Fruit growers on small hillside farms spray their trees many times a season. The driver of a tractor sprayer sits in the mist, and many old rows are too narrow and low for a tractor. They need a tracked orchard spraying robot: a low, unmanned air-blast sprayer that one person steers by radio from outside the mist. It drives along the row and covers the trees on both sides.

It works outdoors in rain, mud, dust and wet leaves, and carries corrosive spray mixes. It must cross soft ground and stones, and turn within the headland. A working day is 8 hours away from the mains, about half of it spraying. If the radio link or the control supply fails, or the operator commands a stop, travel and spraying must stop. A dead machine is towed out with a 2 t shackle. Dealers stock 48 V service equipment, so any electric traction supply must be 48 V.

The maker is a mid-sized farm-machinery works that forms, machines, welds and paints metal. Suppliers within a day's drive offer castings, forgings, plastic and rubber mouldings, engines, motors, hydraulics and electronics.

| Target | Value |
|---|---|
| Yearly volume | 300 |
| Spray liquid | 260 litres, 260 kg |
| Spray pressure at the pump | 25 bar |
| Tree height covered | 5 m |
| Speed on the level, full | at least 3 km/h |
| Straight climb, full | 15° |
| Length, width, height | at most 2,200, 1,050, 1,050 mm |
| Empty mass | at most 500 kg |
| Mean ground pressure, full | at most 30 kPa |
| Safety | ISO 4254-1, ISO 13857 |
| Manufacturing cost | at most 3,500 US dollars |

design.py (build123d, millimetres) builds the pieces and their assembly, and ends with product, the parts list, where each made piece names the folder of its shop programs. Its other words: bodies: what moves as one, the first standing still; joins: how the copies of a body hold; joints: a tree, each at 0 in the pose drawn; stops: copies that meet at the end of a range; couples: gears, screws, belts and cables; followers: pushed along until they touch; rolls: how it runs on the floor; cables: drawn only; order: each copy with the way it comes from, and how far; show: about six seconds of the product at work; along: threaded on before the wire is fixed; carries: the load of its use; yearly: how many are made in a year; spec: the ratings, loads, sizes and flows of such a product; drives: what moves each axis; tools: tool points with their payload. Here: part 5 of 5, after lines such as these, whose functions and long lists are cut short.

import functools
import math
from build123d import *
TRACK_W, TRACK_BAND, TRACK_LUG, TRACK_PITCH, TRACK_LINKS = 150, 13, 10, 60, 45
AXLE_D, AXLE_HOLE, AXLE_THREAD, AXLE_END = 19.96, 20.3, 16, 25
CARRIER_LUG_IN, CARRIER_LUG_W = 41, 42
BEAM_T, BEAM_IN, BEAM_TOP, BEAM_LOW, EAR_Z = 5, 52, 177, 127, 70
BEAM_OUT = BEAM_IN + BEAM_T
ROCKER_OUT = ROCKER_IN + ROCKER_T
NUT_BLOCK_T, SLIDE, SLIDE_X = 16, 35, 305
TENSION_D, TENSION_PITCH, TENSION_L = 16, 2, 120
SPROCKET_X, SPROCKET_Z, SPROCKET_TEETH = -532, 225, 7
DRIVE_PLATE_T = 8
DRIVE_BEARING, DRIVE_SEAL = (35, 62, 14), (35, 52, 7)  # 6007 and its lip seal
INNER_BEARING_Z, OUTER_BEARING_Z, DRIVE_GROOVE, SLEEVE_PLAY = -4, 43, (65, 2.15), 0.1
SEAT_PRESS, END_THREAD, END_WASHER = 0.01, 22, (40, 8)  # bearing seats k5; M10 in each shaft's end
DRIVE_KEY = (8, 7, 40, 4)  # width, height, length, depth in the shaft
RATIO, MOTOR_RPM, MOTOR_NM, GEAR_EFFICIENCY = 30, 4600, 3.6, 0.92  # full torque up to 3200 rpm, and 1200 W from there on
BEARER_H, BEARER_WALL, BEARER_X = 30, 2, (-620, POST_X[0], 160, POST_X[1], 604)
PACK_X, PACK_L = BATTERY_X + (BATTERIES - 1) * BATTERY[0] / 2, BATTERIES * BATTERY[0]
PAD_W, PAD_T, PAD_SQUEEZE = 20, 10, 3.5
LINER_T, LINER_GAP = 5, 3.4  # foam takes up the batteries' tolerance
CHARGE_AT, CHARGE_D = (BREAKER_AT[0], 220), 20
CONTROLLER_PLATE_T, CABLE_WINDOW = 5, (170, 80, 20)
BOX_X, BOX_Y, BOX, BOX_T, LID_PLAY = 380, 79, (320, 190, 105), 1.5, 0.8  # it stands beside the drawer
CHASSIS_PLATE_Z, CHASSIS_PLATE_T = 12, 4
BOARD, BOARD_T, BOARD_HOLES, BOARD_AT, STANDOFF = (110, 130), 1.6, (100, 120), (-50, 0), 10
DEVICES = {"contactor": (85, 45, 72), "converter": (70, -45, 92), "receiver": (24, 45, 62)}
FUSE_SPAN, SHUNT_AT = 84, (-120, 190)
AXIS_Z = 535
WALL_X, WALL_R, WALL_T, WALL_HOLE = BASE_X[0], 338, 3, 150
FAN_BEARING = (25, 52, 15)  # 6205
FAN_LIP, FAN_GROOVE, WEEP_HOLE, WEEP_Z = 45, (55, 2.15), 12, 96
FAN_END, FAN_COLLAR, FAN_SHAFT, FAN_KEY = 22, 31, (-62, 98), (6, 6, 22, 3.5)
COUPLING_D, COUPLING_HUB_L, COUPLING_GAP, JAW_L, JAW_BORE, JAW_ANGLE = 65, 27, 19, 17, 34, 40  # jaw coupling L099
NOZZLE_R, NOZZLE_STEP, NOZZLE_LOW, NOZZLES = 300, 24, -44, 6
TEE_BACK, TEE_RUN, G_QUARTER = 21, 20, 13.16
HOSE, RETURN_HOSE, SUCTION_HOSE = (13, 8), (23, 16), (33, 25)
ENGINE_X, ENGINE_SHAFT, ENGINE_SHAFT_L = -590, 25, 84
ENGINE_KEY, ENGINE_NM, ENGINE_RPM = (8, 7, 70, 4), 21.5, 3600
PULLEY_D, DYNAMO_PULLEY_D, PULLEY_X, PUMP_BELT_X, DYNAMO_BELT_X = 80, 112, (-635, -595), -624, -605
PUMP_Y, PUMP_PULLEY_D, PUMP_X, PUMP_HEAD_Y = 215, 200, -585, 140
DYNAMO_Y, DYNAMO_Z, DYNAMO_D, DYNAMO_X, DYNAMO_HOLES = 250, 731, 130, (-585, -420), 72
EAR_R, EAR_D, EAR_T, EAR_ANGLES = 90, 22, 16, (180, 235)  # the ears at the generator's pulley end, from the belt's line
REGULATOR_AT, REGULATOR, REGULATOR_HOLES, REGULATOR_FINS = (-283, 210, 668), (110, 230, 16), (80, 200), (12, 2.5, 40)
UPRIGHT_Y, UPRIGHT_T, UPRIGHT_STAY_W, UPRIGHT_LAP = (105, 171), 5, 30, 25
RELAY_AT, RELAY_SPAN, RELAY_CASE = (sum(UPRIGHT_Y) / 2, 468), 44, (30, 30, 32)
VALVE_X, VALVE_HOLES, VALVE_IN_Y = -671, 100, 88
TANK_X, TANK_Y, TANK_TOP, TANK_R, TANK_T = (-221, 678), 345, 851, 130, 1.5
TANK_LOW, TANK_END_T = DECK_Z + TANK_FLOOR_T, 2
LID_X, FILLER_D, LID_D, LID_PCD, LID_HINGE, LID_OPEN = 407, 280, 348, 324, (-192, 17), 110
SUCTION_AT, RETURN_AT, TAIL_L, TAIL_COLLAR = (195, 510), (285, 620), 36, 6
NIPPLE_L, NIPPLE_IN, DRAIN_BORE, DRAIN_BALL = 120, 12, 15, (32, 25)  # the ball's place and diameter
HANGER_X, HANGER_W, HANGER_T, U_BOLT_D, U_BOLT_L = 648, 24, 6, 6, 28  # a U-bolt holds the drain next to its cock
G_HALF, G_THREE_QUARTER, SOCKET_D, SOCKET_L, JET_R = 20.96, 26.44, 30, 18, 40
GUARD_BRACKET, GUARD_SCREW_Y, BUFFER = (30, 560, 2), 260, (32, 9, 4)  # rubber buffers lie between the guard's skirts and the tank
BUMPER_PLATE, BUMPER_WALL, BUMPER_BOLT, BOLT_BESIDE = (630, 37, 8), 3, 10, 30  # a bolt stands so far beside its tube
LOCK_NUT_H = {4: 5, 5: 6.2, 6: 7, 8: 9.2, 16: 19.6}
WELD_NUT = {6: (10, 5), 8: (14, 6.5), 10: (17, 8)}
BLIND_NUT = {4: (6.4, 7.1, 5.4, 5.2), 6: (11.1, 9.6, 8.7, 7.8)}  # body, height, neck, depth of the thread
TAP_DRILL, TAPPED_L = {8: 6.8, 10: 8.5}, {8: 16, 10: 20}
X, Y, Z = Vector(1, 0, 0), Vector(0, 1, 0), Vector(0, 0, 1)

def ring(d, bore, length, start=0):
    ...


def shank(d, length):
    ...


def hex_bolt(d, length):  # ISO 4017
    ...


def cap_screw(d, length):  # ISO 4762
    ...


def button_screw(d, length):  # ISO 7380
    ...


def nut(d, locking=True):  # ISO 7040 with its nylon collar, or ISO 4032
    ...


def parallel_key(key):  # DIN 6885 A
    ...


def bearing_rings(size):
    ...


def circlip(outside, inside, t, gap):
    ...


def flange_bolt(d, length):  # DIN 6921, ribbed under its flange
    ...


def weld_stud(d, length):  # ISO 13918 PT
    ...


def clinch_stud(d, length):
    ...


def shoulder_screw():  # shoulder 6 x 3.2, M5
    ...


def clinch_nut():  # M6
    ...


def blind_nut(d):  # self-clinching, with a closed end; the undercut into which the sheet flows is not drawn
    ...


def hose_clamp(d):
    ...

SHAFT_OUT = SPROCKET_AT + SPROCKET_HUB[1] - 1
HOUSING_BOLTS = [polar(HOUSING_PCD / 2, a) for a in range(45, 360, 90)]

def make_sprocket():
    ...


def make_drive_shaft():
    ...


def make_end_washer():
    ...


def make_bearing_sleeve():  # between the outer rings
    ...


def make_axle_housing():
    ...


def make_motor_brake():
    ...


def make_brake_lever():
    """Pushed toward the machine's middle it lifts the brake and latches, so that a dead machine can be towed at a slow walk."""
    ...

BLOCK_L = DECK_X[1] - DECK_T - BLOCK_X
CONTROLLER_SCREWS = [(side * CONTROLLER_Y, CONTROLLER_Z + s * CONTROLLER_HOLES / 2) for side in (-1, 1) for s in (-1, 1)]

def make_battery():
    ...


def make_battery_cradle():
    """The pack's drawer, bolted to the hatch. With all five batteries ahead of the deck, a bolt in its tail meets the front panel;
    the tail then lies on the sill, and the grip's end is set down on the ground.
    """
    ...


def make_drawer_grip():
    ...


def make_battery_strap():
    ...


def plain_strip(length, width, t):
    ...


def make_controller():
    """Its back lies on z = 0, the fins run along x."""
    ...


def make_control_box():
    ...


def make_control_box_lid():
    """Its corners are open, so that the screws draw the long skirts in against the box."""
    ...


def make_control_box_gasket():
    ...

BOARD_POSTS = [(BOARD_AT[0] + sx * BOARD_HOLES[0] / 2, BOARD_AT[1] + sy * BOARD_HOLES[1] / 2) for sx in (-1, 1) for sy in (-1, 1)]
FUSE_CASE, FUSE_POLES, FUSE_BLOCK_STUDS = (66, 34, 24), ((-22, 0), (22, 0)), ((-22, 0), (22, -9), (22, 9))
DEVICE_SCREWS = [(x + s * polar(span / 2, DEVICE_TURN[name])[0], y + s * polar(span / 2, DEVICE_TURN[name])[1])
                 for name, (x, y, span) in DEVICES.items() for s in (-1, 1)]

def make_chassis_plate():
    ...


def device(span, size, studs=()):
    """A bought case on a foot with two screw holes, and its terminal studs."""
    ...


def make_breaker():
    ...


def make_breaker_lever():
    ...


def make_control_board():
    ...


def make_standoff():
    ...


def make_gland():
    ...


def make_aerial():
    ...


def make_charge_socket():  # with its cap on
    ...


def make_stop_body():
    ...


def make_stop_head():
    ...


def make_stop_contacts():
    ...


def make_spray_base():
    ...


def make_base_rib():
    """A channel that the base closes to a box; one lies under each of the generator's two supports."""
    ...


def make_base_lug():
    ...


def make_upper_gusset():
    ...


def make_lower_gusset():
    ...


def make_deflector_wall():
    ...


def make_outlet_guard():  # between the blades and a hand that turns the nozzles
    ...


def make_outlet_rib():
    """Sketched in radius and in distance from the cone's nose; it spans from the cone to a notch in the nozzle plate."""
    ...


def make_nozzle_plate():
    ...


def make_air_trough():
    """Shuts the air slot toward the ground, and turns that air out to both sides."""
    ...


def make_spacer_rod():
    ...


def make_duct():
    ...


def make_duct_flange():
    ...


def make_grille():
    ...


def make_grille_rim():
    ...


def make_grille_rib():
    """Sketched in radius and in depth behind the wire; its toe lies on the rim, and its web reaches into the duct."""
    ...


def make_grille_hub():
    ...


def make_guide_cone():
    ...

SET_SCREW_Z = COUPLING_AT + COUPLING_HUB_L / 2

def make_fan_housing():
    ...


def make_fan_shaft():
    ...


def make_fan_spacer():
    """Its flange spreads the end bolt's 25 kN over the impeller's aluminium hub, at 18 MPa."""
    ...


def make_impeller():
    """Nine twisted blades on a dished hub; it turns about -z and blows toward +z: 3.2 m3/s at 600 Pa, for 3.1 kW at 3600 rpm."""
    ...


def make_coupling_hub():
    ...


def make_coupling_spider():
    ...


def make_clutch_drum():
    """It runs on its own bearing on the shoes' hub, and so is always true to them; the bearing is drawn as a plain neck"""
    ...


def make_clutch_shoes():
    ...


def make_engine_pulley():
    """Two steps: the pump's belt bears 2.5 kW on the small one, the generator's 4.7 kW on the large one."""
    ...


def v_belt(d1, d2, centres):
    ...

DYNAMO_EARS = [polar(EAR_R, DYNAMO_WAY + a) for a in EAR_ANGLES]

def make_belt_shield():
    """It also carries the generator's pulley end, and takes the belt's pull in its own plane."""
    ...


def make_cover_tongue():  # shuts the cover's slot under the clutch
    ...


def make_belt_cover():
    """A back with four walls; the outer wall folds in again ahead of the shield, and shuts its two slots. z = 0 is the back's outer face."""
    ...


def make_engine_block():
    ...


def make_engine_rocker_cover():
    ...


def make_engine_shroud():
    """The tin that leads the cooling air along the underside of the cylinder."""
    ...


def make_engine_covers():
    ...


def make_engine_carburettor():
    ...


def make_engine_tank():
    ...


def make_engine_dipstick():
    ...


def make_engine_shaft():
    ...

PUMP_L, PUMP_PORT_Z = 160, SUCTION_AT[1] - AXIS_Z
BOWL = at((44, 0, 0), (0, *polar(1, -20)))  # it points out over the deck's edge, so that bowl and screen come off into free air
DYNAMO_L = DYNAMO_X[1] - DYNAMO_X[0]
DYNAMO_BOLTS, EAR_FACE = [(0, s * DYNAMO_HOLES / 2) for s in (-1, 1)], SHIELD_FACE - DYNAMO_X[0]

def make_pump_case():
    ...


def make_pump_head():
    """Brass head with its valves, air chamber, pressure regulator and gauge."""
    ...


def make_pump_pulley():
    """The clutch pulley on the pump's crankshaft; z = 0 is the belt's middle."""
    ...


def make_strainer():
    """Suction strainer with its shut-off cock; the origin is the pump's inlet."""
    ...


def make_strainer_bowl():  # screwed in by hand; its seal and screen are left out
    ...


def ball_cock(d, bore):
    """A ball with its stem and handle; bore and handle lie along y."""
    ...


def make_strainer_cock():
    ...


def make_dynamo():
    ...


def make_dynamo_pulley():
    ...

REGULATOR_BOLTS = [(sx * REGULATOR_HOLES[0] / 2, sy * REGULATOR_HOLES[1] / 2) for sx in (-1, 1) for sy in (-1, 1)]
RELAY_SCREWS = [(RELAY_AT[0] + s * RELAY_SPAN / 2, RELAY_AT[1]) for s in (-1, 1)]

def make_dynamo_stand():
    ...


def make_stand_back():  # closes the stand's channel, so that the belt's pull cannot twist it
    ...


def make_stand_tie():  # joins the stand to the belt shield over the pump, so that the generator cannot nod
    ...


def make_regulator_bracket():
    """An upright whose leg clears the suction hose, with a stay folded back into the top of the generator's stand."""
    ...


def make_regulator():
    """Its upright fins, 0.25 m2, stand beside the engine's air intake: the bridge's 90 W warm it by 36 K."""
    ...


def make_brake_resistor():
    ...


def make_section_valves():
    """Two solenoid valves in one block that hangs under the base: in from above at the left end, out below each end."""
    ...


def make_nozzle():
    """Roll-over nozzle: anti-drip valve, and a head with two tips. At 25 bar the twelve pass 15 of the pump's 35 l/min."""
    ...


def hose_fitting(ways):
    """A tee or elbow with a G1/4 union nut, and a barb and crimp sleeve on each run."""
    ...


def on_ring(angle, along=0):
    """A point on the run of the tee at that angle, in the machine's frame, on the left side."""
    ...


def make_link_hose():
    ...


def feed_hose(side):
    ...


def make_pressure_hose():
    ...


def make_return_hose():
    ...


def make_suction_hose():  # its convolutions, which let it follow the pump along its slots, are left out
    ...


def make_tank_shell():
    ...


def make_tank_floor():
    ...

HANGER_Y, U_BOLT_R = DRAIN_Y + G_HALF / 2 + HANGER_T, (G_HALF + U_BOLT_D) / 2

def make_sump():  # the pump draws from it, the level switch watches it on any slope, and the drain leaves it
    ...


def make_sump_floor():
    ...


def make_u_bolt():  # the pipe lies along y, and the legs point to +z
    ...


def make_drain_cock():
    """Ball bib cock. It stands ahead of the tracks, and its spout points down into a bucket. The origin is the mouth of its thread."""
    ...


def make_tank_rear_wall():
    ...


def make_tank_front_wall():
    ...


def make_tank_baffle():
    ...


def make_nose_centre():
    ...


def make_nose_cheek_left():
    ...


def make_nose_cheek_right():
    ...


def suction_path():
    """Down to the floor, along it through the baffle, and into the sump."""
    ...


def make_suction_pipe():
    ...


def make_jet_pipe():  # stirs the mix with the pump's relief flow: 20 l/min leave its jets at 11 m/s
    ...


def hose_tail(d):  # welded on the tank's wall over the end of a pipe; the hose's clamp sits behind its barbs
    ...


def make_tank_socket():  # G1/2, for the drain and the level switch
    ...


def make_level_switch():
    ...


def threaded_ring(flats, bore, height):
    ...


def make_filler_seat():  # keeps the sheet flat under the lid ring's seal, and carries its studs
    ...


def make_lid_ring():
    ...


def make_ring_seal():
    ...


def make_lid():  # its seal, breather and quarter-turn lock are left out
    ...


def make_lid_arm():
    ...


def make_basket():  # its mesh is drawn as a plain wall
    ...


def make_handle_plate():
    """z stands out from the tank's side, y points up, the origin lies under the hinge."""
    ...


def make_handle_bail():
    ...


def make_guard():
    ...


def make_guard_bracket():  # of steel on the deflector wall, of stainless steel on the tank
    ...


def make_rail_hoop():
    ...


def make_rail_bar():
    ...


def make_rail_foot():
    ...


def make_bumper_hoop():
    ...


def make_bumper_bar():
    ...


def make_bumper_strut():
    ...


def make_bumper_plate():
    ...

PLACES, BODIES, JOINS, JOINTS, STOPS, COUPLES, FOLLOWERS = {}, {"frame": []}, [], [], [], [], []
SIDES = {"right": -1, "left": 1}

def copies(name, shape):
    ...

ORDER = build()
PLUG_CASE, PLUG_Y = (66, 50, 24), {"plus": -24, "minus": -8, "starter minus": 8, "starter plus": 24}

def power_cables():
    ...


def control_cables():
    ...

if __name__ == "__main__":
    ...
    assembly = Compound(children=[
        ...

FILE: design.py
        *copies("Motor brake", make_motor_brake()),  # Motor brake
        *copies("Brake lever", make_brake_lever()),  # Brake lever
        *copies("Axle housing", make_axle_housing()),  # Axle housing
        *copies("Bearing sleeve", make_bearing_sleeve()),  # Bearing sleeve
        *copies("Drive shaft", make_drive_shaft()),  # Drive shaft
        *copies("Drive bearing inner ring", bearing_rings(DRIVE_BEARING)[0]),  # Drive bearing inner ring
        *copies("Drive bearing outer ring", bearing_rings(DRIVE_BEARING)[1]),  # Drive bearing outer ring
        *copies("Shaft seal", ring(DRIVE_SEAL[1], DRIVE_SEAL[0], DRIVE_SEAL[2])),  # Shaft seal
        *copies("Drive circlip", circlip(DRIVE_GROOVE[0], 54, 2, 9)),  # Drive circlip
        *copies("Drive key", parallel_key(DRIVE_KEY)),  # Drive key
        *copies("Housing screw", cap_screw(8, 30)),  # Housing screw
        *copies("Sprocket", make_sprocket()),  # Sprocket
        *copies("End washer", make_end_washer()),  # End washer
        *copies("End bolt", flange_bolt(10, 25)),  # End bolt
        *copies("Battery", make_battery()),  # Battery
        *copies("Battery cradle", make_battery_cradle()),  # Battery cradle
        *copies("Battery strap", make_battery_strap()),  # Battery strap
        *copies("Strap stud", clinch_stud(6, 16)),  # Strap stud
        *copies("Strap nut", nut(6)),  # Strap nut
        *copies("Drawer grip", make_drawer_grip()),  # Drawer grip
        *copies("Drawer stop", flange_bolt(6, 20)),  # Drawer stop
        *copies("Pack bolt", flange_bolt(6, 16)),  # Pack bolt
        *copies("Battery pad", plain_strip(PACK_L - 10, PAD_W, PAD_T)),  # Battery pad
        *copies("Side liner", plain_strip(PACK_L - 10, PAD_W, LINER_T)),  # Side liner
        *copies("End liner", plain_strip(140, PAD_W, LINER_T)),  # End liner
        *copies("Starter fuse", device(FUSE_SPAN, FUSE_CASE, FUSE_POLES)),  # Starter fuse
        *copies("Pack fuse", device(FUSE_SPAN, FUSE_CASE, FUSE_POLES)),  # Pack fuse
        *copies("Converter fuse", device(FUSE_SPAN, FUSE_CASE, FUSE_POLES)),  # Converter fuse
        *copies("Battery plug", device(FUSE_SPAN, PLUG_CASE)),  # Battery plug
        *copies("Shunt", device(FUSE_SPAN, FUSE_CASE, FUSE_POLES)),  # Shunt
        *copies("Fuse stud", clinch_stud(4, 12)),  # Fuse stud
        *copies("Fuse nut", nut(4)),  # Fuse nut
        *copies("Breaker", make_breaker()),  # Breaker
        *copies("Breaker lever", make_breaker_lever()),  # Breaker lever
        *copies("Breaker bolt", button_screw(5, 16)),  # Breaker bolt
        *copies("Breaker nut", nut(5)),  # Breaker nut
        *copies("Charging socket", make_charge_socket()),  # Charging socket
        *copies("Charging socket nut", threaded_ring(25, CHARGE_D, 5)),  # Charging socket nut
        *copies("Motor controller", make_controller()),  # Motor controller
        *copies("Controller screw", cap_screw(5, 8)),  # Controller screw
        *copies("Controller hanger", shoulder_screw()),  # Controller hanger
        *copies("Control box", make_control_box()),  # Control box
        *copies("Control box lid", make_control_box_lid()),  # Control box lid
        *copies("Control box gasket", make_control_box_gasket()),  # Control box gasket
        *copies("Blind nut M4", blind_nut(4)),  # Blind nut M4
        *copies("Blind nut M6", blind_nut(6)),  # Blind nut M6
        *copies("Box stud", weld_stud(6, 25)),  # Box stud
        *copies("Lid screw", button_screw(4, 8)),  # Lid screw
        *copies("Cable gland", make_gland()),  # Cable gland
        *copies("Gland locknut", threaded_ring(26, 20, 6)),  # Gland locknut
        *copies("Chassis plate", make_chassis_plate()),  # Chassis plate
        *copies("Plate spacer", ring(14, 8, CHASSIS_PLATE_Z - BOX_T)),  # Plate spacer
        *copies("Box bolt", flange_bolt(6, 10)),  # Box bolt
        *copies("Box nut", nut(6)),  # Box nut
        *copies("Contactor", device(DEVICES["contactor"][2], (52, 46, 52), [(-13, 0), (13, 0)])),  # Contactor
        *copies("Fuse", device(FUSE_SPAN, FUSE_CASE, FUSE_BLOCK_STUDS)),  # Fuse
        *copies("Converter", device(DEVICES["converter"][2], (74, 58, 32))),  # Converter
        *copies("Receiver", device(DEVICES["receiver"][2], (46, 30, 16))),  # Receiver
        *copies("Aerial", make_aerial()),  # Aerial
        *copies("Aerial nut", threaded_ring(9, 6.35, 2.5)),  # Aerial nut
        *copies("Device screw", cap_screw(4, 8)),  # Device screw
        *copies("Standoff", make_standoff()),  # Standoff
        *copies("Control board", make_control_board()),  # Control board
        *copies("Board screw", cap_screw(3, 6)),  # Board screw
        *copies("Spray base", make_spray_base()),  # Spray base
        *copies("Base rib", make_base_rib()),  # Base rib
        *copies("Stand back", make_stand_back()),  # Stand back
        *copies("Stand tie", make_stand_tie()),  # Stand tie
        *copies("Base lug", make_base_lug()),  # Base lug
        *copies("Upper gusset", make_upper_gusset()),  # Upper gusset
        *copies("Lower gusset", make_lower_gusset()),  # Lower gusset
        *copies("Generator stand", make_dynamo_stand()),  # Generator stand
        *copies("Regulator bracket", make_regulator_bracket()),  # Regulator bracket
        *copies("Deflector wall", make_deflector_wall()),  # Deflector wall
        *copies("Nozzle plate", make_nozzle_plate()),  # Nozzle plate
        *copies("Outlet guard", make_outlet_guard()),  # Outlet guard
        *copies("Outlet rib", make_outlet_rib()),  # Outlet rib
        *copies("Air trough", make_air_trough()),  # Air trough
        *copies("Spacer rod", make_spacer_rod()),  # Spacer rod
        *copies("Duct", make_duct()),  # Duct
        *copies("Duct flange", make_duct_flange()),  # Duct flange
        *copies("Guide cone", make_guide_cone()),  # Guide cone
        *copies("Grille", make_grille()),  # Grille
        *copies("Grille rim", make_grille_rim()),  # Grille rim
        *copies("Grille rib", make_grille_rib()),  # Grille rib
        *copies("Grille hub", make_grille_hub()),  # Grille hub
        *copies("Grille bolt", hex_bolt(6, 16)),  # Grille bolt
        *copies("Grille nut", nut(6)),  # Grille nut
        *copies("Fan housing", make_fan_housing()),  # Fan housing
        *copies("Fan housing bolt", flange_bolt(8, 25)),  # Fan housing bolt
        *copies("Fan shaft", make_fan_shaft()),  # Fan shaft
        *copies("Fan spacer", make_fan_spacer()),  # Fan spacer
        *copies("Fan bearing inner ring", bearing_rings(FAN_BEARING)[0]),  # Fan bearing inner ring
        *copies("Fan bearing outer ring", bearing_rings(FAN_BEARING)[1]),  # Fan bearing outer ring
        *copies("Fan circlip", circlip(FAN_GROOVE[0], 45.6, 2, 7.6)),  # Fan circlip
        *copies("Fan key", parallel_key(FAN_KEY)),  # Fan key
        *copies("Impeller", make_impeller()),  # Impeller
        *copies("Clutch drum", make_clutch_drum()),  # Clutch drum
        *copies("Clutch shoes", make_clutch_shoes()),  # Clutch shoes
        *copies("Coupling hub", make_coupling_hub()),  # Coupling hub
        *copies("Coupling spider", make_coupling_spider()),  # Coupling spider
        *copies("Coupling set screw", shank(8, 20)),  # Coupling set screw
        *copies("Engine block", make_engine_block()),  # Engine block
        *copies("Engine rocker cover", make_engine_rocker_cover()),  # Engine rocker cover
        *copies("Engine shroud", make_engine_shroud()),  # Engine shroud
        *copies("Engine covers", make_engine_covers()),  # Engine covers
        *copies("Engine carburettor", make_engine_carburettor()),  # Engine carburettor
        *copies("Engine fuel tank", make_engine_tank()),  # Engine fuel tank
        *copies("Engine dipstick", make_engine_dipstick()),  # Engine dipstick
        *copies("Engine shaft", make_engine_shaft()),  # Engine shaft
        *copies("Engine key", parallel_key(ENGINE_KEY)),  # Engine key
        *copies("Engine end washer", ring(30, 8.4, 2)),  # Engine end washer
        *copies("Engine end screw", button_screw(8, 20)),  # Engine end screw
        *copies("Engine pulley", make_engine_pulley()),  # Engine pulley
        *copies("Engine bolt", flange_bolt(10, 30)),  # Engine bolt
        *copies("Pump case", make_pump_case()),  # Pump case
        *copies("Pump head", make_pump_head()),  # Pump head
        *copies("Pump pulley", make_pump_pulley()),  # Pump pulley
        *copies("Pump bolt", flange_bolt(8, 25)),  # Pump bolt
        *copies("Generator", make_dynamo()),  # Generator
        *copies("Generator pulley", make_dynamo_pulley()),  # Generator pulley
        *copies("Generator bolt", flange_bolt(8, 20)),  # Generator bolt
        *copies("Pump belt", v_belt(PULLEY_D, PUMP_PULLEY_D, PUMP_Y)),  # Pump belt
        *copies("Generator belt", v_belt(DYNAMO_PULLEY_D, DYNAMO_PULLEY_D, math.hypot(DYNAMO_Y, DYNAMO_Z - AXIS_Z))),  # Generator belt
        *copies("Belt shield", make_belt_shield()),  # Belt shield
        *copies("Cover tongue", make_cover_tongue()),  # Cover tongue
        *copies("Belt cover", make_belt_cover()),  # Belt cover
        *copies("Cover bolt", flange_bolt(6, 12)),  # Cover bolt
        *copies("Charge regulator", make_regulator()),  # Charge regulator
        *copies("Regulator bolt", flange_bolt(6, 16)),  # Regulator bolt
        *copies("Brake resistor", make_brake_resistor()),  # Brake resistor
        *copies("Resistor stud", weld_stud(6, 16)),  # Resistor stud
        *copies("Resistor nut", nut(6)),  # Resistor nut
        *copies("Kill relay", device(RELAY_SPAN, RELAY_CASE)),  # Kill relay
        *copies("Section valves", make_section_valves()),  # Section valves
        *copies("Valve bolt", hex_bolt(6, 16)),  # Valve bolt
        *copies("Nozzle", make_nozzle()),  # Nozzle
        *copies("Nozzle tee", hose_fitting([Y, -Y])),  # Nozzle tee
        *copies("Nozzle elbow", hose_fitting([-Y])),  # Nozzle elbow
        *copies("Link hose", make_link_hose()),  # Link hose
        *copies("Feed hose right", feed_hose(-1)),  # Feed hose right
        *copies("Feed hose left", feed_hose(1)),  # Feed hose left
        *copies("Pressure hose", make_pressure_hose()),  # Pressure hose
        *copies("Return hose", make_return_hose()),  # Return hose
        *copies("Suction hose", make_suction_hose()),  # Suction hose
        *copies("Hose clamp 13", hose_clamp(HOSE[0])),  # Hose clamp 13
        *copies("Hose clamp 23", hose_clamp(RETURN_HOSE[0])),  # Hose clamp 23
        *copies("Hose clamp 33", hose_clamp(SUCTION_HOSE[0])),  # Hose clamp 33
        *copies("Strainer", make_strainer()),  # Strainer
        *copies("Strainer cock", make_strainer_cock()),  # Strainer cock
        *copies("Strainer bowl", make_strainer_bowl()),  # Strainer bowl
        *copies("Tank floor", make_tank_floor()),  # Tank floor
        *copies("Tank shell", make_tank_shell()),  # Tank shell
        *copies("Filler seat", make_filler_seat()),  # Filler seat
        *copies("Tank front wall", make_tank_front_wall()),  # Tank front wall
        *copies("Nose centre", make_nose_centre()),  # Nose centre
        *copies("Nose cheek left", make_nose_cheek_left()),  # Nose cheek left
        *copies("Nose cheek right", make_nose_cheek_right()),  # Nose cheek right
        *copies("Wall bracket", make_guard_bracket()),  # Wall bracket
        *copies("Tank bracket", make_guard_bracket()),  # Tank bracket
        *copies("Tank rear wall", make_tank_rear_wall()),  # Tank rear wall
        *copies("Tank baffle", make_tank_baffle()),  # Tank baffle
        *copies("Suction pipe", make_suction_pipe()),  # Suction pipe
        *copies("Jet pipe", make_jet_pipe()),  # Jet pipe
        *copies("Suction tail", hose_tail(SUCTION_HOSE[1])),  # Suction tail
        *copies("Return tail", hose_tail(RETURN_HOSE[1])),  # Return tail
        *copies("Sump", make_sump()),  # Sump
        *copies("Sump floor", make_sump_floor()),  # Sump floor
        *copies("Tank socket", make_tank_socket()),  # Tank socket
        *copies("Drain nipple", ring(G_HALF, DRAIN_BORE, NIPPLE_L)),  # Drain nipple
        *copies("Drain U-bolt", make_u_bolt()),  # Drain U-bolt
        *copies("Drain nut", nut(U_BOLT_D)),  # Drain nut
        *copies("Drain cock", make_drain_cock()),  # Drain cock
        *copies("Drain cock handle", ball_cock(DRAIN_BALL[1], DRAIN_BORE)),  # Drain cock handle
        *copies("Level switch", make_level_switch()),  # Level switch
        *copies("Handle plate", make_handle_plate()),  # Handle plate
        *copies("Handle bail", make_handle_bail()),  # Handle bail
        *copies("Lid ring", make_lid_ring()),  # Lid ring
        *copies("Lid", make_lid()),  # Lid
        *copies("Lid arm", make_lid_arm()),  # Lid arm
        *copies("Filler basket", make_basket()),  # Filler basket
        *copies("Ring seal", make_ring_seal()),  # Ring seal
        *copies("Ring stud", weld_stud(5, 12)),  # Ring stud
        *copies("Ring nut", nut(5)),  # Ring nut
        *copies("Deck bolt", flange_bolt(8, 16)),  # Deck bolt
        *copies("Bumper bolt", flange_bolt(BUMPER_BOLT, 25)),  # Bumper bolt
        *copies("Rail bolt", hex_bolt(8, 50)),  # Rail bolt
        *copies("Rail nut", nut(8)),  # Rail nut
        *copies("Guard buffer", plain_strip(*BUFFER)),  # Guard buffer
        *copies("Guard", make_guard()),  # Guard
        *copies("Guard clinch nut", clinch_nut()),  # Guard clinch nut
        *copies("Guard screw", button_screw(6, 12)),  # Guard screw
        *copies("Stop button body", make_stop_body()),  # Stop button body
        *copies("Stop button head", make_stop_head()),  # Stop button head
        *copies("Stop button nut", ring(29, 22, 6)),  # Stop button nut
        *copies("Stop button contacts", make_stop_contacts()),  # Stop button contacts
        *copies("Rail hoop", make_rail_hoop()),  # Rail hoop
        *copies("Rail bar", make_rail_bar()),  # Rail bar
        *copies("Rail foot", make_rail_foot()),  # Rail foot
        *copies("Bumper plate", make_bumper_plate()),  # Bumper plate
        *copies("Bumper hoop", make_bumper_hoop()),  # Bumper hoop
        *copies("Bumper bar", make_bumper_bar()),  # Bumper bar
        *copies("Bumper strut", make_bumper_strut()),  # Bumper strut
    ])

STEEL, SHEET, C45, STAINLESS, IRON = "mild steel S235", "steel DC01", "steel C45", "stainless steel 304", "cast iron"
WIRE = "structural steel S355"
GREY, BLUE, WHITE, ZINC, BLUE_HOSE = "#454a55 paint", "#0c7fdc paint", "#e4e7f2 paint", "zinc steel", "#1450c8 rubber"
TRAVEL_UNIT = ("planetary gearbox 30:1 with brushless motor 48 V 1200 W, 3200 to 4600 rpm, Hall sensors, "
               "and 12 V spring brake 6 N m with latching hand release")
ENGINE = ("single-cylinder four-stroke petrol engine 8.1 kW at 3600 rpm with 12 V starter motor and its solenoid, "
          "magneto stop terminal, charging coil and throttle servo, shaft 25 mm at 110 high")
CLUTCH = "centrifugal clutch coupling 110 mm, 40 N m, bore 25, its drum on a sealed bearing and with L099 jaws"
PUMP = "three-plunger pump, 35 l/min at 1450 rpm and 25 bar, with regulator, gauge and 12 V clutch pulley"
GENERATOR = "permanent-magnet generator 56 V 2.5 kW with pulley, and two mounting ears with threaded sliding bushes"
BREAKER = "panel circuit breaker and main switch, 80 A 80 V DC, IP67"
SPRAY_HOSE = "braided EPDM spray hose 8 x 13, 40 bar, bend radius 50"
STRAINER = "suction strainer with G3/4 union, 50 mesh, with shut-off ball valve"
LID = "hinged tank lid 355 mm with breather and ring"
HANDLE = "drop handle 85 mm on a weld-on plate"
AERIAL = "stub aerial 2.4 GHz with bulkhead mount 1/4-36"
GLAND = "nylon cable gland M20 x 1.5 with an insert for one to four cables, IP68"
STOP = "latching emergency stop for a 22 mm hole, 40 mm mushroom head, two NC contacts 10 A, IP65"
CHARGE_SOCKET = "two-pole charging socket M20 x 1 with cap, 60 V 25 A, IP67"
DRAIN_COCK = "ball bib cock G1/2 female with down-turned spout"
COARSE = {3: 0.5, 4: 0.7, 5: 0.8, 6: 1, 8: 1.25, 10: 1.5, 16: 2}


def made(folder, material, finish, **more):
    return {"folder": folder, "material": material, "finish": finish, **more}


def bought(name, material, finish, grams, **more):
    return {"bought": name, "material": material, "finish": finish, "grams": grams, **more}


def plated(standard):
    return {"bought": standard, "finish": ZINC}


def a2(standard):
    return {"bought": standard, "material": "stainless steel A2", "finish": "stainless steel"}


def ribbed(d, length):
    grams = round(0.0062 * d * d * (length + 3 * d))
    return bought(f"ribbed hex flange bolt M{d} x {length}, class 8.8, zinc plated, DIN 6921", "steel, class 8.8", ZINC, grams,
                  threads=[thread(d, COARSE[d], (0, 0, -2 * COARSE[d]), (0, 0, -length))])


def thread(d, pitch, start, end, male=True):
    return {"male": male, "d": d, "pitch": pitch, "from": start, "to": end}


def tapped(d, start, end, pitch=None):
    return thread(d, pitch or COARSE[d], start, end, male=False)


def axle_threads(outer):
    return [thread(AXLE_THREAD, COARSE[AXLE_THREAD], (0, 0, s * (outer + 2)), (0, 0, s * (outer + AXLE_END))) for s in (-1, 1)]


def travel(turns):
    return {"roll": turns * SPROCKET_TEETH * TRACK_PITCH, **{f"{name} sprocket": 360 * turns for name in SIDES}}


def bogies(angle):
    return {f"{name} {end} bogie": s * angle for name in SIDES for end, s in (("rear", -1), ("front", 1))}


UNION = [tapped(G_QUARTER, (0, 0, -WALL_T), (0, 0, -WALL_T - 11.5), 1.337)]
SPROCKET_NM = round(MOTOR_NM * RATIO * GEAR_EFFICIENCY)
RATED_A, PEAK_A = 30, 64  # in the windings
PEAK_NM = round(SPROCKET_NM * PEAK_A / RATED_A)

product = {
    "name": "Tracked orchard spraying robot",
    "yearly": 300,
    # Nuts have nylon collars and flange bolts have ribs; every other screw goes in with thread locker
    "pieces": {
        "Track beam": made("track_beam", STEEL, GREY),
        "Beam bulkhead": made("beam_bulkhead", STEEL, GREY),
        "Pivot boss": made("pivot_boss", STEEL, GREY),
        "Carrier lug": made("carrier_lug", STEEL, GREY),
        "Tensioner stay": made("tensioner_stay", STEEL, GREY),
        "Tensioner guide": made("tensioner_guide", STEEL, GREY),
        "Tensioner nut block": made("tensioner_nut_block", STEEL, GREY, threads=[tapped(TENSION_D, (0, 0, 0), (0, 0, NUT_BLOCK_T))]),
        "Cross tube": made("cross_tube", STEEL, GREY),
        "Tray": made("tray", STEEL, GREY),
        "Drawer guide": made("drawer_guide", STEEL, GREY),
        "Drawer keeper": made("drawer_keeper", STEEL, GREY),
        "Slide strip": bought("self-adhesive UHMW-PE wear strip 20 x 3, 940 long", "UHMW-PE", "black plastic", 53),
        "Post": made("post", STEEL, GREY),
        "Bearer": made("bearer", STEEL, GREY),
        "Edge tube": made("edge_tube", STEEL, GREY),
        "Drive plate": made("drive_plate", STEEL, GREY),
        "Drive tie": made("drive_tie", STEEL, GREY),
        "Rear panel": made("rear_panel", STEEL, GREY),
        "Front panel": made("front_panel", STEEL, GREY),
        "Hatch": made("hatch", STEEL, GREY),
        "Crush sleeve": made("crush_sleeve", STEEL, GREY),
        "Bearer insert": made("bearer_insert", STEEL, GREY, threads=[tapped(8, (0, 0, BEARER_H), (0, 0, BEARER_H - TAPPED_L[8]))]),
        "Bumper block": made("bumper_block", STEEL, GREY, threads=[tapped(BUMPER_BOLT, (0, 0, BLOCK_L), (0, 0, BLOCK_L - TAPPED_L[BUMPER_BOLT]))]),
        "Tow eye": made("tow_eye", STEEL, GREY),
        "Drain hanger": made("drain_hanger", STEEL, GREY),
        "Drip pan": made("drip_pan", SHEET, GREY),
        "Weld nut M6": bought("square weld nut DIN 928 M6", STEEL, "steel", 3, threads=[tapped(6, (0, 0, 0), (0, 0, WELD_NUT[6][1]))]),
        "Weld nut M8": bought("square weld nut DIN 928 M8", STEEL, "steel", 8, threads=[tapped(8, (0, 0, 0), (0, 0, WELD_NUT[8][1]))]),
        "Weld nut M10": bought("square weld nut DIN 928 M10", STEEL, "steel", 13, threads=[tapped(10, (0, 0, 0), (0, 0, WELD_NUT[10][1]))]),
        "Hatch bolt": ribbed(6, 12),
        "Controller plate": made("controller_plate", STEEL, GREY, threads=[tapped(5, (*p, 0), (*p, CONTROLLER_PLATE_T)) for p in CONTROLLER_SCREWS]),
        "Deck": made("deck", STEEL, GREY),
        "Edge trim": bought("rubber U-channel edge trim for 5 mm plate, 465 long", "rubber", "black rubber", 18, flexible=True),
        "Grommet": bought("push-in rubber grommet for a 20 mm hole, bore 15, 3 mm panel", "rubber", "black rubber", 2, flexible=True),
        "Track": bought("rubber track 150 x 60 x 45, steel cord and cores", "rubber", "#38393b rubber", 15000),
        "Road wheel": made("wheel", IRON, BLUE),
        "End wheel": made("wheel", IRON, GREY),
        "Carrier roller": made("carrier_roller", IRON, GREY),
        "Wheel bearing inner ring": bought("sealed ball bearing 6204-2RS, 20 x 47 x 14", "bearing steel", "steel", 38),
        "Wheel bearing outer ring": bought("sealed ball bearing 6204-2RS, 20 x 47 x 14", "bearing steel", "steel", 68),
        "Hub spacer": made("hub_spacer", STEEL, ZINC),
        "Wheel spacer": made("wheel_spacer", STEEL, ZINC),
        "Bogie spacer": made("bogie_spacer", STEEL, ZINC),
        "Carrier spacer": made("carrier_spacer", STEEL, ZINC),
        "Wheel axle": made("wheel_axle", C45, ZINC, threads=axle_threads(BEAM_OUT)),
        "Bogie axle": made("bogie_axle", C45, ZINC, threads=axle_threads(ROCKER_OUT)),
        "Carrier axle": made("carrier_axle", C45, ZINC, threads=axle_threads(CARRIER_LUG_IN + BEAM_T)),
        "Axle washer": plated("ISO7089 M16"),
        "Axle nut": plated("ISO7040 M16"),
        "Rocker": made("rocker", STEEL, GREY),
        "Pivot pin": made("pivot_pin", C45, ZINC),
        "Pivot bush": bought("flanged sintered bush 16 x 22 x 16, flange 28 x 3", "sintered bronze", "bronze", 24),
        "Pivot circlip": bought("shaft circlip DIN 471 16 x 1, groove 15.2 x 1.1", "spring steel", "blackened steel", 0.8, flexible=True),
        "Tensioner slide": made("tensioner_slide", STEEL, GREY),
        "Idler fork": made("idler_fork", STEEL, GREY),
        "Fork yoke": made("fork_yoke", STEEL, GREY),
        "Tension screw": plated("ISO4017 M16x120"),
        "Tension lock nut": plated("ISO4032 M16"),
        "Reducer case": bought(TRAVEL_UNIT, "cast iron", "dark grey paint", 4200,
                               threads=[tapped(8, (*p, -DRIVE_PLATE_T), (*p, -DRIVE_PLATE_T - 18)) for p in HOUSING_BOLTS]),
        "Reducer output": bought(TRAVEL_UNIT, "steel", "steel", 1400),
        "Motor stator": bought(TRAVEL_UNIT, "aluminium", "aluminium", 4400),
        "Motor rotor": bought(TRAVEL_UNIT, "steel", "steel", 1900),
        "Motor brake": bought(TRAVEL_UNIT, "steel", ZINC, 1500),
        "Brake lever": bought(TRAVEL_UNIT, "steel", "blackened steel", 80),
        "Axle housing": made("axle_housing", IRON, GREY),
        "Bearing sleeve": made("bearing_sleeve", STEEL, "steel"),
        "Drive shaft": made("drive_shaft", C45, "steel", threads=[tapped(10, (0, 0, SHAFT_OUT), (0, 0, SHAFT_OUT - END_THREAD))]),
        "Drive bearing inner ring": bought("ball bearing 6007-2RS, 35 x 62 x 14", "bearing steel", "steel", 55),
        "Drive bearing outer ring": bought("ball bearing 6007-2RS, 35 x 62 x 14", "bearing steel", "steel", 100),
        "Shaft seal": bought("double-lip oil seal 35 x 52 x 7, NBR", "rubber", "black rubber", 18),
        "Drive circlip": bought("bore circlip DIN 472 62 x 2, groove 65 x 2.15", "spring steel", "blackened steel", 11, flexible=True),
        "Drive key": bought("parallel key DIN6885 A 8 x 7 x 40, steel C45", C45, "steel", 17),
        "Housing screw": plated("ISO4762 M8x30"),
        "Sprocket": made("sprocket", "ductile iron", GREY),
        "End washer": made("end_washer", STEEL, GREY),
        "End bolt": ribbed(10, 25),
        "Battery": bought("sealed lead-acid battery 12 V 20 Ah", "ABS", "#6d716f plastic", 6200),
        "Battery cradle": made("battery_cradle", STEEL, GREY),
        "Battery strap": made("battery_strap", STEEL, GREY),
        "Strap stud": plated("STUD M6x16"),
        "Strap nut": plated("ISO7040 M6"),

        "Drawer grip": made("drawer_grip", STEEL, GREY),
        "Drawer stop": ribbed(6, 20),
        "Pack bolt": ribbed(6, 16),
        "Battery pad": bought("self-adhesive EPDM foam strip 20 x 10, 375 long", "foam", "black foam", 11),
        "Side liner": bought("self-adhesive EPDM foam strip 20 x 5, 375 long", "foam", "black foam", 6),
        "End liner": bought("self-adhesive EPDM foam strip 20 x 5, 140 long", "foam", "black foam", 2),
        "Starter fuse": bought("bolt-down slow fuse 100 A 32 V in its covered holder", "PA6-GF30", "black plastic", 110),
        "Pack fuse": bought("bolt-down slow fuse 100 A 80 V in its covered holder", "PA6-GF30", "black plastic", 110),
        "Converter fuse": bought("bolt-down fuse 10 A 80 V in its sealed holder", "PA6-GF30", "black plastic", 100),
        "Battery plug": bought("keyed four-pole battery connector 120 A, plug and socket", "PC", "dark grey plastic", 140),
        "Shunt": bought("covered battery shunt 150 A 50 mV with temperature probe", "PA6-GF30", "black plastic", 130),
        "Fuse stud": plated("STUD M4x12"),
        "Fuse nut": plated("ISO10511 M4"),
        "Breaker": bought(BREAKER, "PA6-GF30", "black plastic", 130),
        "Breaker lever": bought(BREAKER, "PA6-GF30", "yellow plastic", 5),
        "Breaker bolt": plated("ISO7380 M5x16"),
        "Breaker nut": plated("ISO7040 M5"),
        "Charging socket": bought(CHARGE_SOCKET, "PA6", "black plastic", 22, threads=[thread(CHARGE_D, 1, (0, 0, 0), (0, 0, -12))]),
        "Charging socket nut": bought(CHARGE_SOCKET, "PA6", "black plastic", 2, threads=[tapped(CHARGE_D, (0, 0, 0), (0, 0, 5), 1)]),
        "Motor controller": bought("field-oriented brushless motor controller 48 V (72 V at most) 30 A, 80 A peak, with field weakening, "
                                   "Hall input and open-collector fault output", "aluminium", "aluminium", 950),
        "Controller screw": plated("ISO4762 M5x8"),
        "Controller hanger": bought("shoulder screw 6 x 3.2, M5", "steel", ZINC, 4, threads=[thread(5, 0.8, (0, 0, 0), (0, 0, -5))]),
        "Control box": made("control_box", SHEET, GREY),
        "Control box lid": made("control_box_lid", SHEET, GREY),
        "Control box gasket": made("control_box_gasket", "foam", "black foam"),
        "Blind nut M4": bought("blind self-clinching nut M4", "steel", ZINC, 1.2, threads=[tapped(4, (0, 0, -1.4), (0, 0, BLIND_NUT[4][3]))]),
        "Blind nut M6": bought("blind self-clinching nut M6", "steel", ZINC, 5, threads=[tapped(6, (0, 0, -1.4), (0, 0, BLIND_NUT[6][3]))]),
        "Box stud": bought("weld stud M6 x 25, ISO 13918 PT, steel 4.8, copper plated", STEEL,
                           "copper plated steel", 5, threads=[thread(6, 1, (0, 0, 2), (0, 0, 25))]),
        "Lid screw": plated("ISO7380 M4x8"),
        "Cable gland": bought(GLAND, "PA6", "light grey plastic", 13, threads=[thread(20, 1.5, (0, 0, 0), (0, 0, -8))]),
        "Gland locknut": bought(GLAND, "PA6", "light grey plastic", 2, threads=[tapped(20, (0, 0, 0), (0, 0, 6), 1.5)]),
        "Chassis plate": made("chassis_plate", STEEL, ZINC,
                              threads=[tapped(d, (*p, 0), (*p, CHASSIS_PLATE_T)) for d, spots in ((4, DEVICE_SCREWS), (3, BOARD_POSTS)) for p in spots]),
        "Plate spacer": bought("spacer sleeve 8 x 14 x 10.5", "aluminium", "aluminium", 2),
        "Box bolt": ribbed(6, 10),
        "Box nut": plated("ISO7040 M6"),
        "Contactor": bought("DC contactor 48 V 200 A, 12 V coil, with precharge resistor", "PA6-GF30", "black plastic", 420),
        "Fuse": bought("sealed two-way fuse block 80 V, 10 A and 60 A", "PA6-GF30", "black plastic", 110),
        "Converter": bought("DC-DC converter 48 V (36 to 75) to 12 V, 20 A", "aluminium", "aluminium", 300),
        "Receiver": bought("radio receiver 2.4 GHz, 10 channels, PPM output, failsafe", "ABS", "black plastic", 25),
        "Aerial": bought(AERIAL, "ABS", "black plastic", 6, threads=[thread(6.35, 0.706, (0, 0, 0), (0, 0, -9))]),
        "Aerial nut": bought(AERIAL, "brass", "brass", 0.7, threads=[tapped(6.35, (0, 0, 0), (0, 0, 2.5), 0.706)]),
        "Device screw": plated("ISO4762 M4x8"),
        "Standoff": bought("brass board spacer M3 x 10 with a 6 mm stud", "brass", "brass", 2,
                           threads=[thread(3, 0.5, (0, 0, 0), (0, 0, -6)), tapped(3, (0, 0, STANDOFF), (0, 0, STANDOFF - 7))]),
        "Control board": made("control_board", "FR4", "green"),
        "Board screw": plated("ISO4762 M3x6"),
        "Spray base": made("spray_base", STEEL, BLUE),
        "Base rib": made("base_rib", STEEL, BLUE),
        "Stand back": made("stand_back", STEEL, BLUE),
        "Stand tie": made("stand_tie", STEEL, BLUE),
        "Base lug": made("base_lug", STEEL, BLUE),
        "Upper gusset": made("upper_gusset", STEEL, BLUE),
        "Lower gusset": made("lower_gusset", STEEL, BLUE),
        "Generator stand": made("dynamo_stand", STEEL, BLUE),
        "Regulator bracket": made("regulator_bracket", STEEL, BLUE, threads=[tapped(4, (0, *p), (UPRIGHT_T, *p)) for p in RELAY_SCREWS]),
        "Deflector wall": made("deflector_wall", STEEL, BLUE),
        "Nozzle plate": made("nozzle_plate", STEEL, BLUE),
        "Outlet guard": made("outlet_guard", WIRE, BLUE),
        "Outlet rib": made("outlet_rib", STEEL, BLUE),
        "Air trough": made("air_trough", STEEL, BLUE),
        "Spacer rod": made("spacer_rod", STEEL, BLUE),
        "Duct": made("duct", STEEL, BLUE),
        "Duct flange": made("duct_flange", STEEL, BLUE),
        "Guide cone": made("guide_cone", SHEET, BLUE),
        "Grille": made("grille", WIRE, BLUE),
        "Grille rim": made("grille_rim", STEEL, BLUE),
        "Grille rib": made("grille_rib", STEEL, BLUE),
        "Grille hub": made("grille_hub", STEEL, BLUE),
        "Grille bolt": plated("ISO4017 M6x16"),
        "Grille nut": plated("ISO7040 M6"),
        "Fan housing": made("fan_housing", IRON, BLUE),
        "Fan housing bolt": ribbed(8, 25),
        "Fan shaft": made("fan_shaft", C45, "steel", threads=[tapped(10, (0, 0, FAN_SHAFT[0]), (0, 0, FAN_SHAFT[0] + END_THREAD))]),
        "Fan spacer": made("fan_spacer", STEEL, ZINC),
        "Fan bearing inner ring": bought("sealed ball bearing 6205-2RS, 25 x 52 x 15", "bearing steel", "steel", 46),
        "Fan bearing outer ring": bought("sealed ball bearing 6205-2RS, 25 x 52 x 15", "bearing steel", "steel", 82),
        "Fan circlip": bought("bore circlip DIN 472 52 x 2, groove 55 x 2.15", "spring steel", "blackened steel", 9, flexible=True),
        "Fan key": bought("parallel key DIN6885 A 6 x 6 x 22, steel C45", C45, "steel", 6),
        "Impeller": bought("axial impeller 518 mm, nine glass-filled nylon blades on an aluminium hub, bore 22", "PA6-GF30", "#c8281e plastic", 2900),
        "Clutch drum": bought(CLUTCH, "steel", "blackened steel", 1100),
        "Clutch shoes": bought(CLUTCH, "steel", "blackened steel", 1500),
        "Coupling hub": bought("jaw coupling hub L099, bore 22 with keyway", "sintered steel", "blackened steel", 620,
                               threads=[tapped(8, (0, -FAN_END / 2, SET_SCREW_Z), (0, -COUPLING_D / 2, SET_SCREW_Z))]),
        "Coupling spider": bought("jaw coupling spider L099, NBR, 36 N m", "NBR rubber", "black rubber", 28),
        "Coupling set screw": plated("ISO4026 M8x20"),
        "Engine block": bought(ENGINE, "cast aluminium", "aluminium", 19900),
        "Engine rocker cover": bought(ENGINE, "pressed steel", "chrome", 300),
        "Engine shroud": bought(ENGINE, "pressed steel", ZINC, 160),
        "Engine covers": bought(ENGINE, "pressed steel", "black paint", 8200),
        "Engine carburettor": bought(ENGINE, "cast aluminium", "aluminium", 450),
        "Engine fuel tank": bought(ENGINE, "pressed steel", "black paint", 1600),
        "Engine dipstick": bought(ENGINE, "PA6", "#e8792a plastic", 15),
        "Engine shaft": bought(ENGINE, "forged steel", "steel", 600, threads=[tapped(8, (0, 0, -ENGINE_SHAFT_L), (0, 0, 22 - ENGINE_SHAFT_L))]),
        "Engine key": bought("parallel key DIN6885 A 8 x 7 x 70, steel C45", C45, "steel", 30),
        "Engine end washer": bought("large washer M8, 8.4 x 30 x 2", "steel", ZINC, 10),
        "Engine end screw": plated("ISO7380 M8x20"),
        "Engine pulley": made("engine_pulley", C45, "blackened steel"),
        "Engine bolt": ribbed(10, 30),
        "Pump case": bought(PUMP, "cast aluminium", "black paint", 5200),
        "Pump head": bought(PUMP, "brass", "brass", 3950,
                            threads=[tapped(G_THREE_QUARTER, (PUMP_L - 10, PUMP_HEAD_Y, PUMP_PORT_Z), (PUMP_L - 25, PUMP_HEAD_Y, PUMP_PORT_Z), 1.814)]),
        "Pump pulley": bought(PUMP, "cast iron", "black paint", 2800),
        "Pump bolt": ribbed(8, 25),
        "Generator": bought(GENERATOR, "aluminium", "aluminium", 8200, threads=[
            *[tapped(8, (*p, DYNAMO_L), (*p, DYNAMO_L - 18)) for p in DYNAMO_BOLTS],
            *[tapped(8, (*p, EAR_FACE), (*p, EAR_FACE + EAR_T)) for p in DYNAMO_EARS]]),
        "Generator pulley": bought(GENERATOR, "steel", "blackened steel", 800),
        "Generator bolt": ribbed(8, 20),
        "Pump belt": bought("cogged wedge belt XPZ 887", "rubber", "black rubber", 58),
        "Generator belt": bought("cogged wedge belt XPZ 987", "rubber", "black rubber", 64),
        "Belt shield": made("belt_shield", STEEL, BLUE),
        "Cover tongue": made("cover_tongue", STEEL, BLUE),
        "Belt cover": made("belt_cover", SHEET, "black paint"),
        "Cover bolt": ribbed(6, 12),
        "Charge regulator": bought("three-phase rectifier and regulator 56 V 45 A with shunt input, battery current set to 5 A, "
                                   "and dump-load chopper 57 V 35 A, on a heat sink of 0.4 K/W", "aluminium", "black paint", 1850,
                                   threads=[tapped(6, (*p, 0), (*p, REGULATOR[2] - 2)) for p in REGULATOR_BOLTS]),
        "Regulator bolt": ribbed(6, 16),
        "Brake resistor": bought("aluminium-housed brake resistor 3.6 ohm 500 W, IP65, with thermal cut-out 130 C", "aluminium", "aluminium", 1100),
        "Resistor stud": bought("weld stud M6 x 16, ISO 13918 PT, steel 4.8, copper plated", STEEL,
                                "copper plated steel", 3.5, threads=[thread(6, 1, (0, 0, 2), (0, 0, 16))]),
        "Resistor nut": bought("all-metal lock nut M6, DIN 980 V, zinc plated", "steel", ZINC, 2.5, threads=[tapped(6, (0, 0, 0), (0, 0, LOCK_NUT_H[6]))]),
        "Kill relay": bought("sealed relay with a 12 V coil and a normally closed contact for an engine's magneto", "PA6-GF30", "black plastic", 45),
        "Section valves": bought("two-section solenoid valve block 12 V 2 x 18 W, 40 bar, normally closed", "brass", "brass", 1300,
                                 threads=[tapped(6, (0, s * VALVE_HOLES / 2, 0), (0, s * VALVE_HOLES / 2, -14)) for s in (-1, 1)]),
        "Valve bolt": a2("ISO4017 M6x16"),
        "Nozzle": bought("roll-over spray nozzle G1/4, anti-drip valve, two ceramic tips 0.8 mm", "brass",
                         "brass", 190, threads=[thread(G_QUARTER, 1.337, (0, 0, -1), (0, 0, -13))]),
        "Nozzle tee": bought("crimp tee for 8 mm hose, G1/4 union nut", "brass", "brass", 70, threads=UNION),
        "Nozzle elbow": bought("crimp elbow for 8 mm hose, G1/4 union nut", "brass", "brass", 50, threads=UNION),
        "Link hose": bought(SPRAY_HOSE, "rubber", BLUE_HOSE, 9),
        "Feed hose right": bought(SPRAY_HOSE + ", right feed", "rubber", BLUE_HOSE, 45),
        "Feed hose left": bought(SPRAY_HOSE + ", left feed", "rubber", BLUE_HOSE, 45),
        "Pressure hose": bought(SPRAY_HOSE + ", from the pump", "rubber", BLUE_HOSE, 55),
        "Return hose": bought("braided EPDM hose 16 x 23, 10 bar", "rubber", "black rubber", 60),
        "Suction hose": bought("convoluted EPDM suction hose 25 x 33 with wire helix and plain cuffs, bend radius 30", "rubber", "black rubber", 80),
        "Hose clamp 13": bought("worm-drive hose clamp DIN 3017 for 13 mm hose", "stainless steel", "stainless steel", 10),
        "Hose clamp 23": bought("worm-drive hose clamp DIN 3017 for 23 mm hose", "stainless steel", "stainless steel", 11),
        "Hose clamp 33": bought("worm-drive hose clamp DIN 3017 for 33 mm hose", "stainless steel", "stainless steel", 13),
        "Strainer": bought(STRAINER, "PP", "black plastic", 390, threads=[
            thread(G_THREE_QUARTER, 1.814, (0, 0, 0), (-13, 0, 0)), tapped(56, *[tuple((BOWL * Pos(0, 0, z)).position) for z in (26, 16)], 3)]),
        "Strainer cock": bought(STRAINER, "PP", "red plastic", 40),
        "Strainer bowl": bought(STRAINER, "PP", "black plastic", 90, threads=[thread(56, 3, (0, 0, 17), (0, 0, 26))]),
        "Tank floor": made("tank_floor", STAINLESS, BLUE),
        "Tank shell": made("tank_shell", STAINLESS, BLUE),
        "Filler seat": made("filler_seat", STAINLESS, BLUE),
        "Tank front wall": made("tank_front_wall", STAINLESS, BLUE),
        "Nose centre": made("nose_centre", STAINLESS, BLUE),
        "Nose cheek left": made("nose_cheek_left", STAINLESS, BLUE),
        "Nose cheek right": made("nose_cheek_right", STAINLESS, BLUE),
        "Wall bracket": made("guard_bracket", STEEL, BLUE),
        "Tank bracket": made("tank_bracket", STAINLESS, BLUE),
        "Tank rear wall": made("tank_rear_wall", STAINLESS, "stainless steel"),
        "Tank baffle": made("tank_baffle", STAINLESS, "stainless steel"),
        "Suction pipe": made("suction_pipe", STAINLESS, "stainless steel"),
        "Jet pipe": made("jet_pipe", STAINLESS, "stainless steel"),
        "Suction tail": bought("weld-on barbed hose tail for 25 mm hose, stainless 304", STAINLESS, "stainless steel", 52),
        "Return tail": bought("weld-on barbed hose tail for 16 mm hose, stainless 304", STAINLESS, "stainless steel", 34),
        "Sump": made("sump", STAINLESS, GREY),
        "Sump floor": made("sump_floor", STAINLESS, GREY),
        "Tank socket": made("tank_socket", STAINLESS, "stainless steel", threads=[tapped(G_HALF, (0, 0, 0), (0, 0, SOCKET_L), 1.814)]),
        "Drain nipple": bought("barrel nipple G1/2 x 120, sealed with PTFE tape", STAINLESS, "stainless steel", 150,
                               threads=[thread(G_HALF, 1.814, (0, 0, z), (0, 0, z + 16)) for z in (0, NIPPLE_L - 16)]),
        "Drain U-bolt": bought("U-bolt M6 for half-inch pipe, stainless A2", STAINLESS, "stainless steel", 22,
                               threads=[thread(U_BOLT_D, 1, (s * U_BOLT_R, 0, 6), (s * U_BOLT_R, 0, U_BOLT_L)) for s in (-1, 1)]),
        "Drain nut": a2("ISO7040 M6"),
        "Drain cock": bought(DRAIN_COCK, "brass", "brass", 230, threads=[tapped(G_HALF, (0, 0, 0), (15, 0, 0), 1.814)]),
        "Drain cock handle": bought(DRAIN_COCK, "brass", "red paint", 60),
        "Level switch": bought("screw-in float level switch G1/2, side entry, with seal", "PP",
                               "white plastic", 20, threads=[thread(G_HALF, 1.814, (0, 0, 0), (0, 0, -14))]),
        "Handle plate": bought(HANDLE, "stainless steel", BLUE, 85),
        "Handle bail": bought(HANDLE, "stainless steel", BLUE, 60),
        "Lid ring": bought(LID, "PP", "black plastic", 380),
        "Lid": bought(LID, "PP", "black plastic", 520),
        "Lid arm": bought(LID, "PP", "#d8262c plastic", 130),
        "Filler basket": bought("filler basket 280 mm, 18 mesh", "PP", "white plastic", 280),
        "Ring seal": {"bought": "ORING 297x3", "material": "EPDM rubber"},
        "Ring stud": bought("weld stud M5 x 12, ISO 13918 PT, stainless A2", STAINLESS,
                            "stainless steel", 1.6, threads=[thread(5, 0.8, (0, 0, 2), (0, 0, 12))]),
        "Ring nut": a2("ISO7040 M5"),
        "Deck bolt": ribbed(8, 16),
        "Bumper bolt": ribbed(BUMPER_BOLT, 25),
        "Rail bolt": plated("ISO4017 M8x50"),
        "Rail nut": plated("ISO7040 M8"),
        "Guard buffer": bought("self-adhesive EPDM rubber strip 9 x 4, 32 long", "EPDM rubber", "black rubber", 1.4),
        "Guard": made("guard", SHEET, WHITE),
        "Guard clinch nut": plated("CLINCH M6"),
        "Guard screw": plated("ISO7380 M6x12"),
        "Stop button body": bought(STOP, "PA6", "yellow plastic", 14, threads=[thread(22, 1.5, (0, 0, -13), (0, 0, -0.5))]),
        "Stop button head": bought(STOP, "PA6", "red plastic", 14),
        "Stop button nut": bought(STOP, "PA6", "grey plastic", 4, threads=[tapped(22, (0, 0, 0), (0, 0, 6), 1.5)]),
        "Stop button contacts": bought(STOP, "PA6", "grey plastic", 28),
        "Rail hoop": made("rail_hoop", STEEL, WHITE),
        "Rail bar": made("rail_bar", STEEL, WHITE),
        "Rail foot": made("rail_foot", STEEL, WHITE),
        "Bumper plate": made("bumper_plate", STEEL, WHITE),
        "Bumper hoop": made("bumper_hoop", STEEL, WHITE),
        "Bumper bar": made("bumper_bar", STEEL, WHITE),
        "Bumper strut": made("bumper_strut", STEEL, WHITE),
    },
    "bodies": BODIES,
    "joins": JOINS,
    "joints": JOINTS,
    "stops": STOPS,
    "couples": COUPLES,
    "followers": FOLLOWERS,
    "rolls": {"along": [1, 0, 0], "wheels": []},  # it rolls on its tracks, 420 to a turn of the sprockets
    "drives": [
        *[{"joint": f"{name} sprocket", "by": [f"Motor stator-{k}", f"Motor rotor-{k}"],
           "rated": SPROCKET_NM, "peak": PEAK_NM, "speed": 6 * MOTOR_RPM / RATIO, "brake": True}
          for k, name in enumerate(SIDES, 1)],
        {"joint": "engine", "by": ["Engine block-1", "Engine shaft-1"], "rated": ENGINE_NM, "peak": 24, "speed": 6 * ENGINE_RPM},
    ],
    "tools": [{"on": "Tank floor-1", "at": [sum(TANK_X) / 2, 0, (TANK_LOW + TANK_TOP) / 2], "payload_kg": 260}],
    # 48 V, 60 A rated and 80 A at most: four batteries -> 100 A fuse -> plug -> 80 A breaker and main switch -> contactor -> a controller for each
    #   travel motor (10 mm2 leads), and back through the shunt. Each controller takes 40 A at most, and at low speed makes 64 A of it in the
    #   windings. A phase cable and a Hall cable run from each controller to its motor.
    # 56 V, 45 A: generator -> regulator -> 60 A fuse -> the battery's side of the main switch. By the shunt the regulator holds the battery's share to
    #   5 A (0.25 C); the rest goes to the tracks. The socket for a mains charger (10 A fuse) lies on that side too.
    # 57 V, 32 A: downhill the motors feed back, full 14 A on 15 degrees and 23 A on 20. What would pass 57 V or the battery's 5 A goes through the
    #   regulator's chopper into two brake resistors side by side, each on its own cable. The board reads the bus at the converter's input: at 58 V
    #   it halves the speed, and at 60 V, or on either controller's fault line, it lets the brakes close.
    # 12 V, 14 A of 20: main switch -> 10 A fuse -> converter -> control board. The board's switches feed the contactor's coil (0.8 A), two brakes
    #   (1.7 A each), two section valves (1.5 A each), the kill relay (0.3 A), and the pump's clutch (3.5 A) or the starter's solenoid (3 A), each on
    #   the cable of its socket. Without current the kill relay earths the magneto, so the main switch stops everything, the running engine too.
    #   All are fed through two stop relays in series, one for each contact of the stop button. Either opens the contactor, lets the brakes close,
    #   shuts the valves and stops the engine; so does the watchdog if the program hangs, and the program if the radio link is lost or the two
    #   channels disagree.
    # 5 V, 0.2 A of 2: switching regulator on the board -> microcontroller, receiver, level switch, and throttle, reverse and fault lines of both
    #   controllers. When the sump runs dry the program stops the pump and halts the machine, so that no row goes unsprayed.
    # 5 V, 2 A: a second one -> the engine's throttle servo. At idle the clutch lets the fan go.
    # 12 V, 90 A while it cranks: fifth battery, charged by the engine's own coil -> 100 A slow fuse -> plug -> starter motor.
    "cables": power_cables() + control_cables(),
    "order": ORDER,
    "show": [{"move": {"lid": LID_OPEN}, "seconds": 0.8}, {"move": {"lid": 0}, "seconds": 0.7},
             {"move": {"engine": 540}, "seconds": 0.6},
             {"move": {"engine": 2520, **travel(2), **bogies(4)}, "seconds": 1.6, "steady": True},
             {"move": {"engine": 3600, **travel(3), **bogies(-4)}, "seconds": 0.8, "steady": True},
             {"move": {"engine": 6480, **travel(0), **bogies(0)}, "seconds": 2.2, "steady": True}],
    "carries": [{"on": ["Tank floor-1"], "newtons": 2550}],
    "spec": {
        "grams": 390000,
        "size": [1920, 930, 940],
        "volts": 48,
        "flows": [{"of": "water", "bar": 25, "in": list(Vector(TANK_X[0], *SUCTION_AT) + Vector(suction_path()[-1]) + Z * 4),
                   "out": list(on_ring(NOZZLE_LOW) + X * (TEE_BACK + 45)), "open": {"tank cock": 0}, "shut": {"tank cock": 90}, "bore": 6}],
        "loads": [{"joint": f"{name} sprocket", "newton_metres": PEAK_NM} for name in SIDES],
    },
}
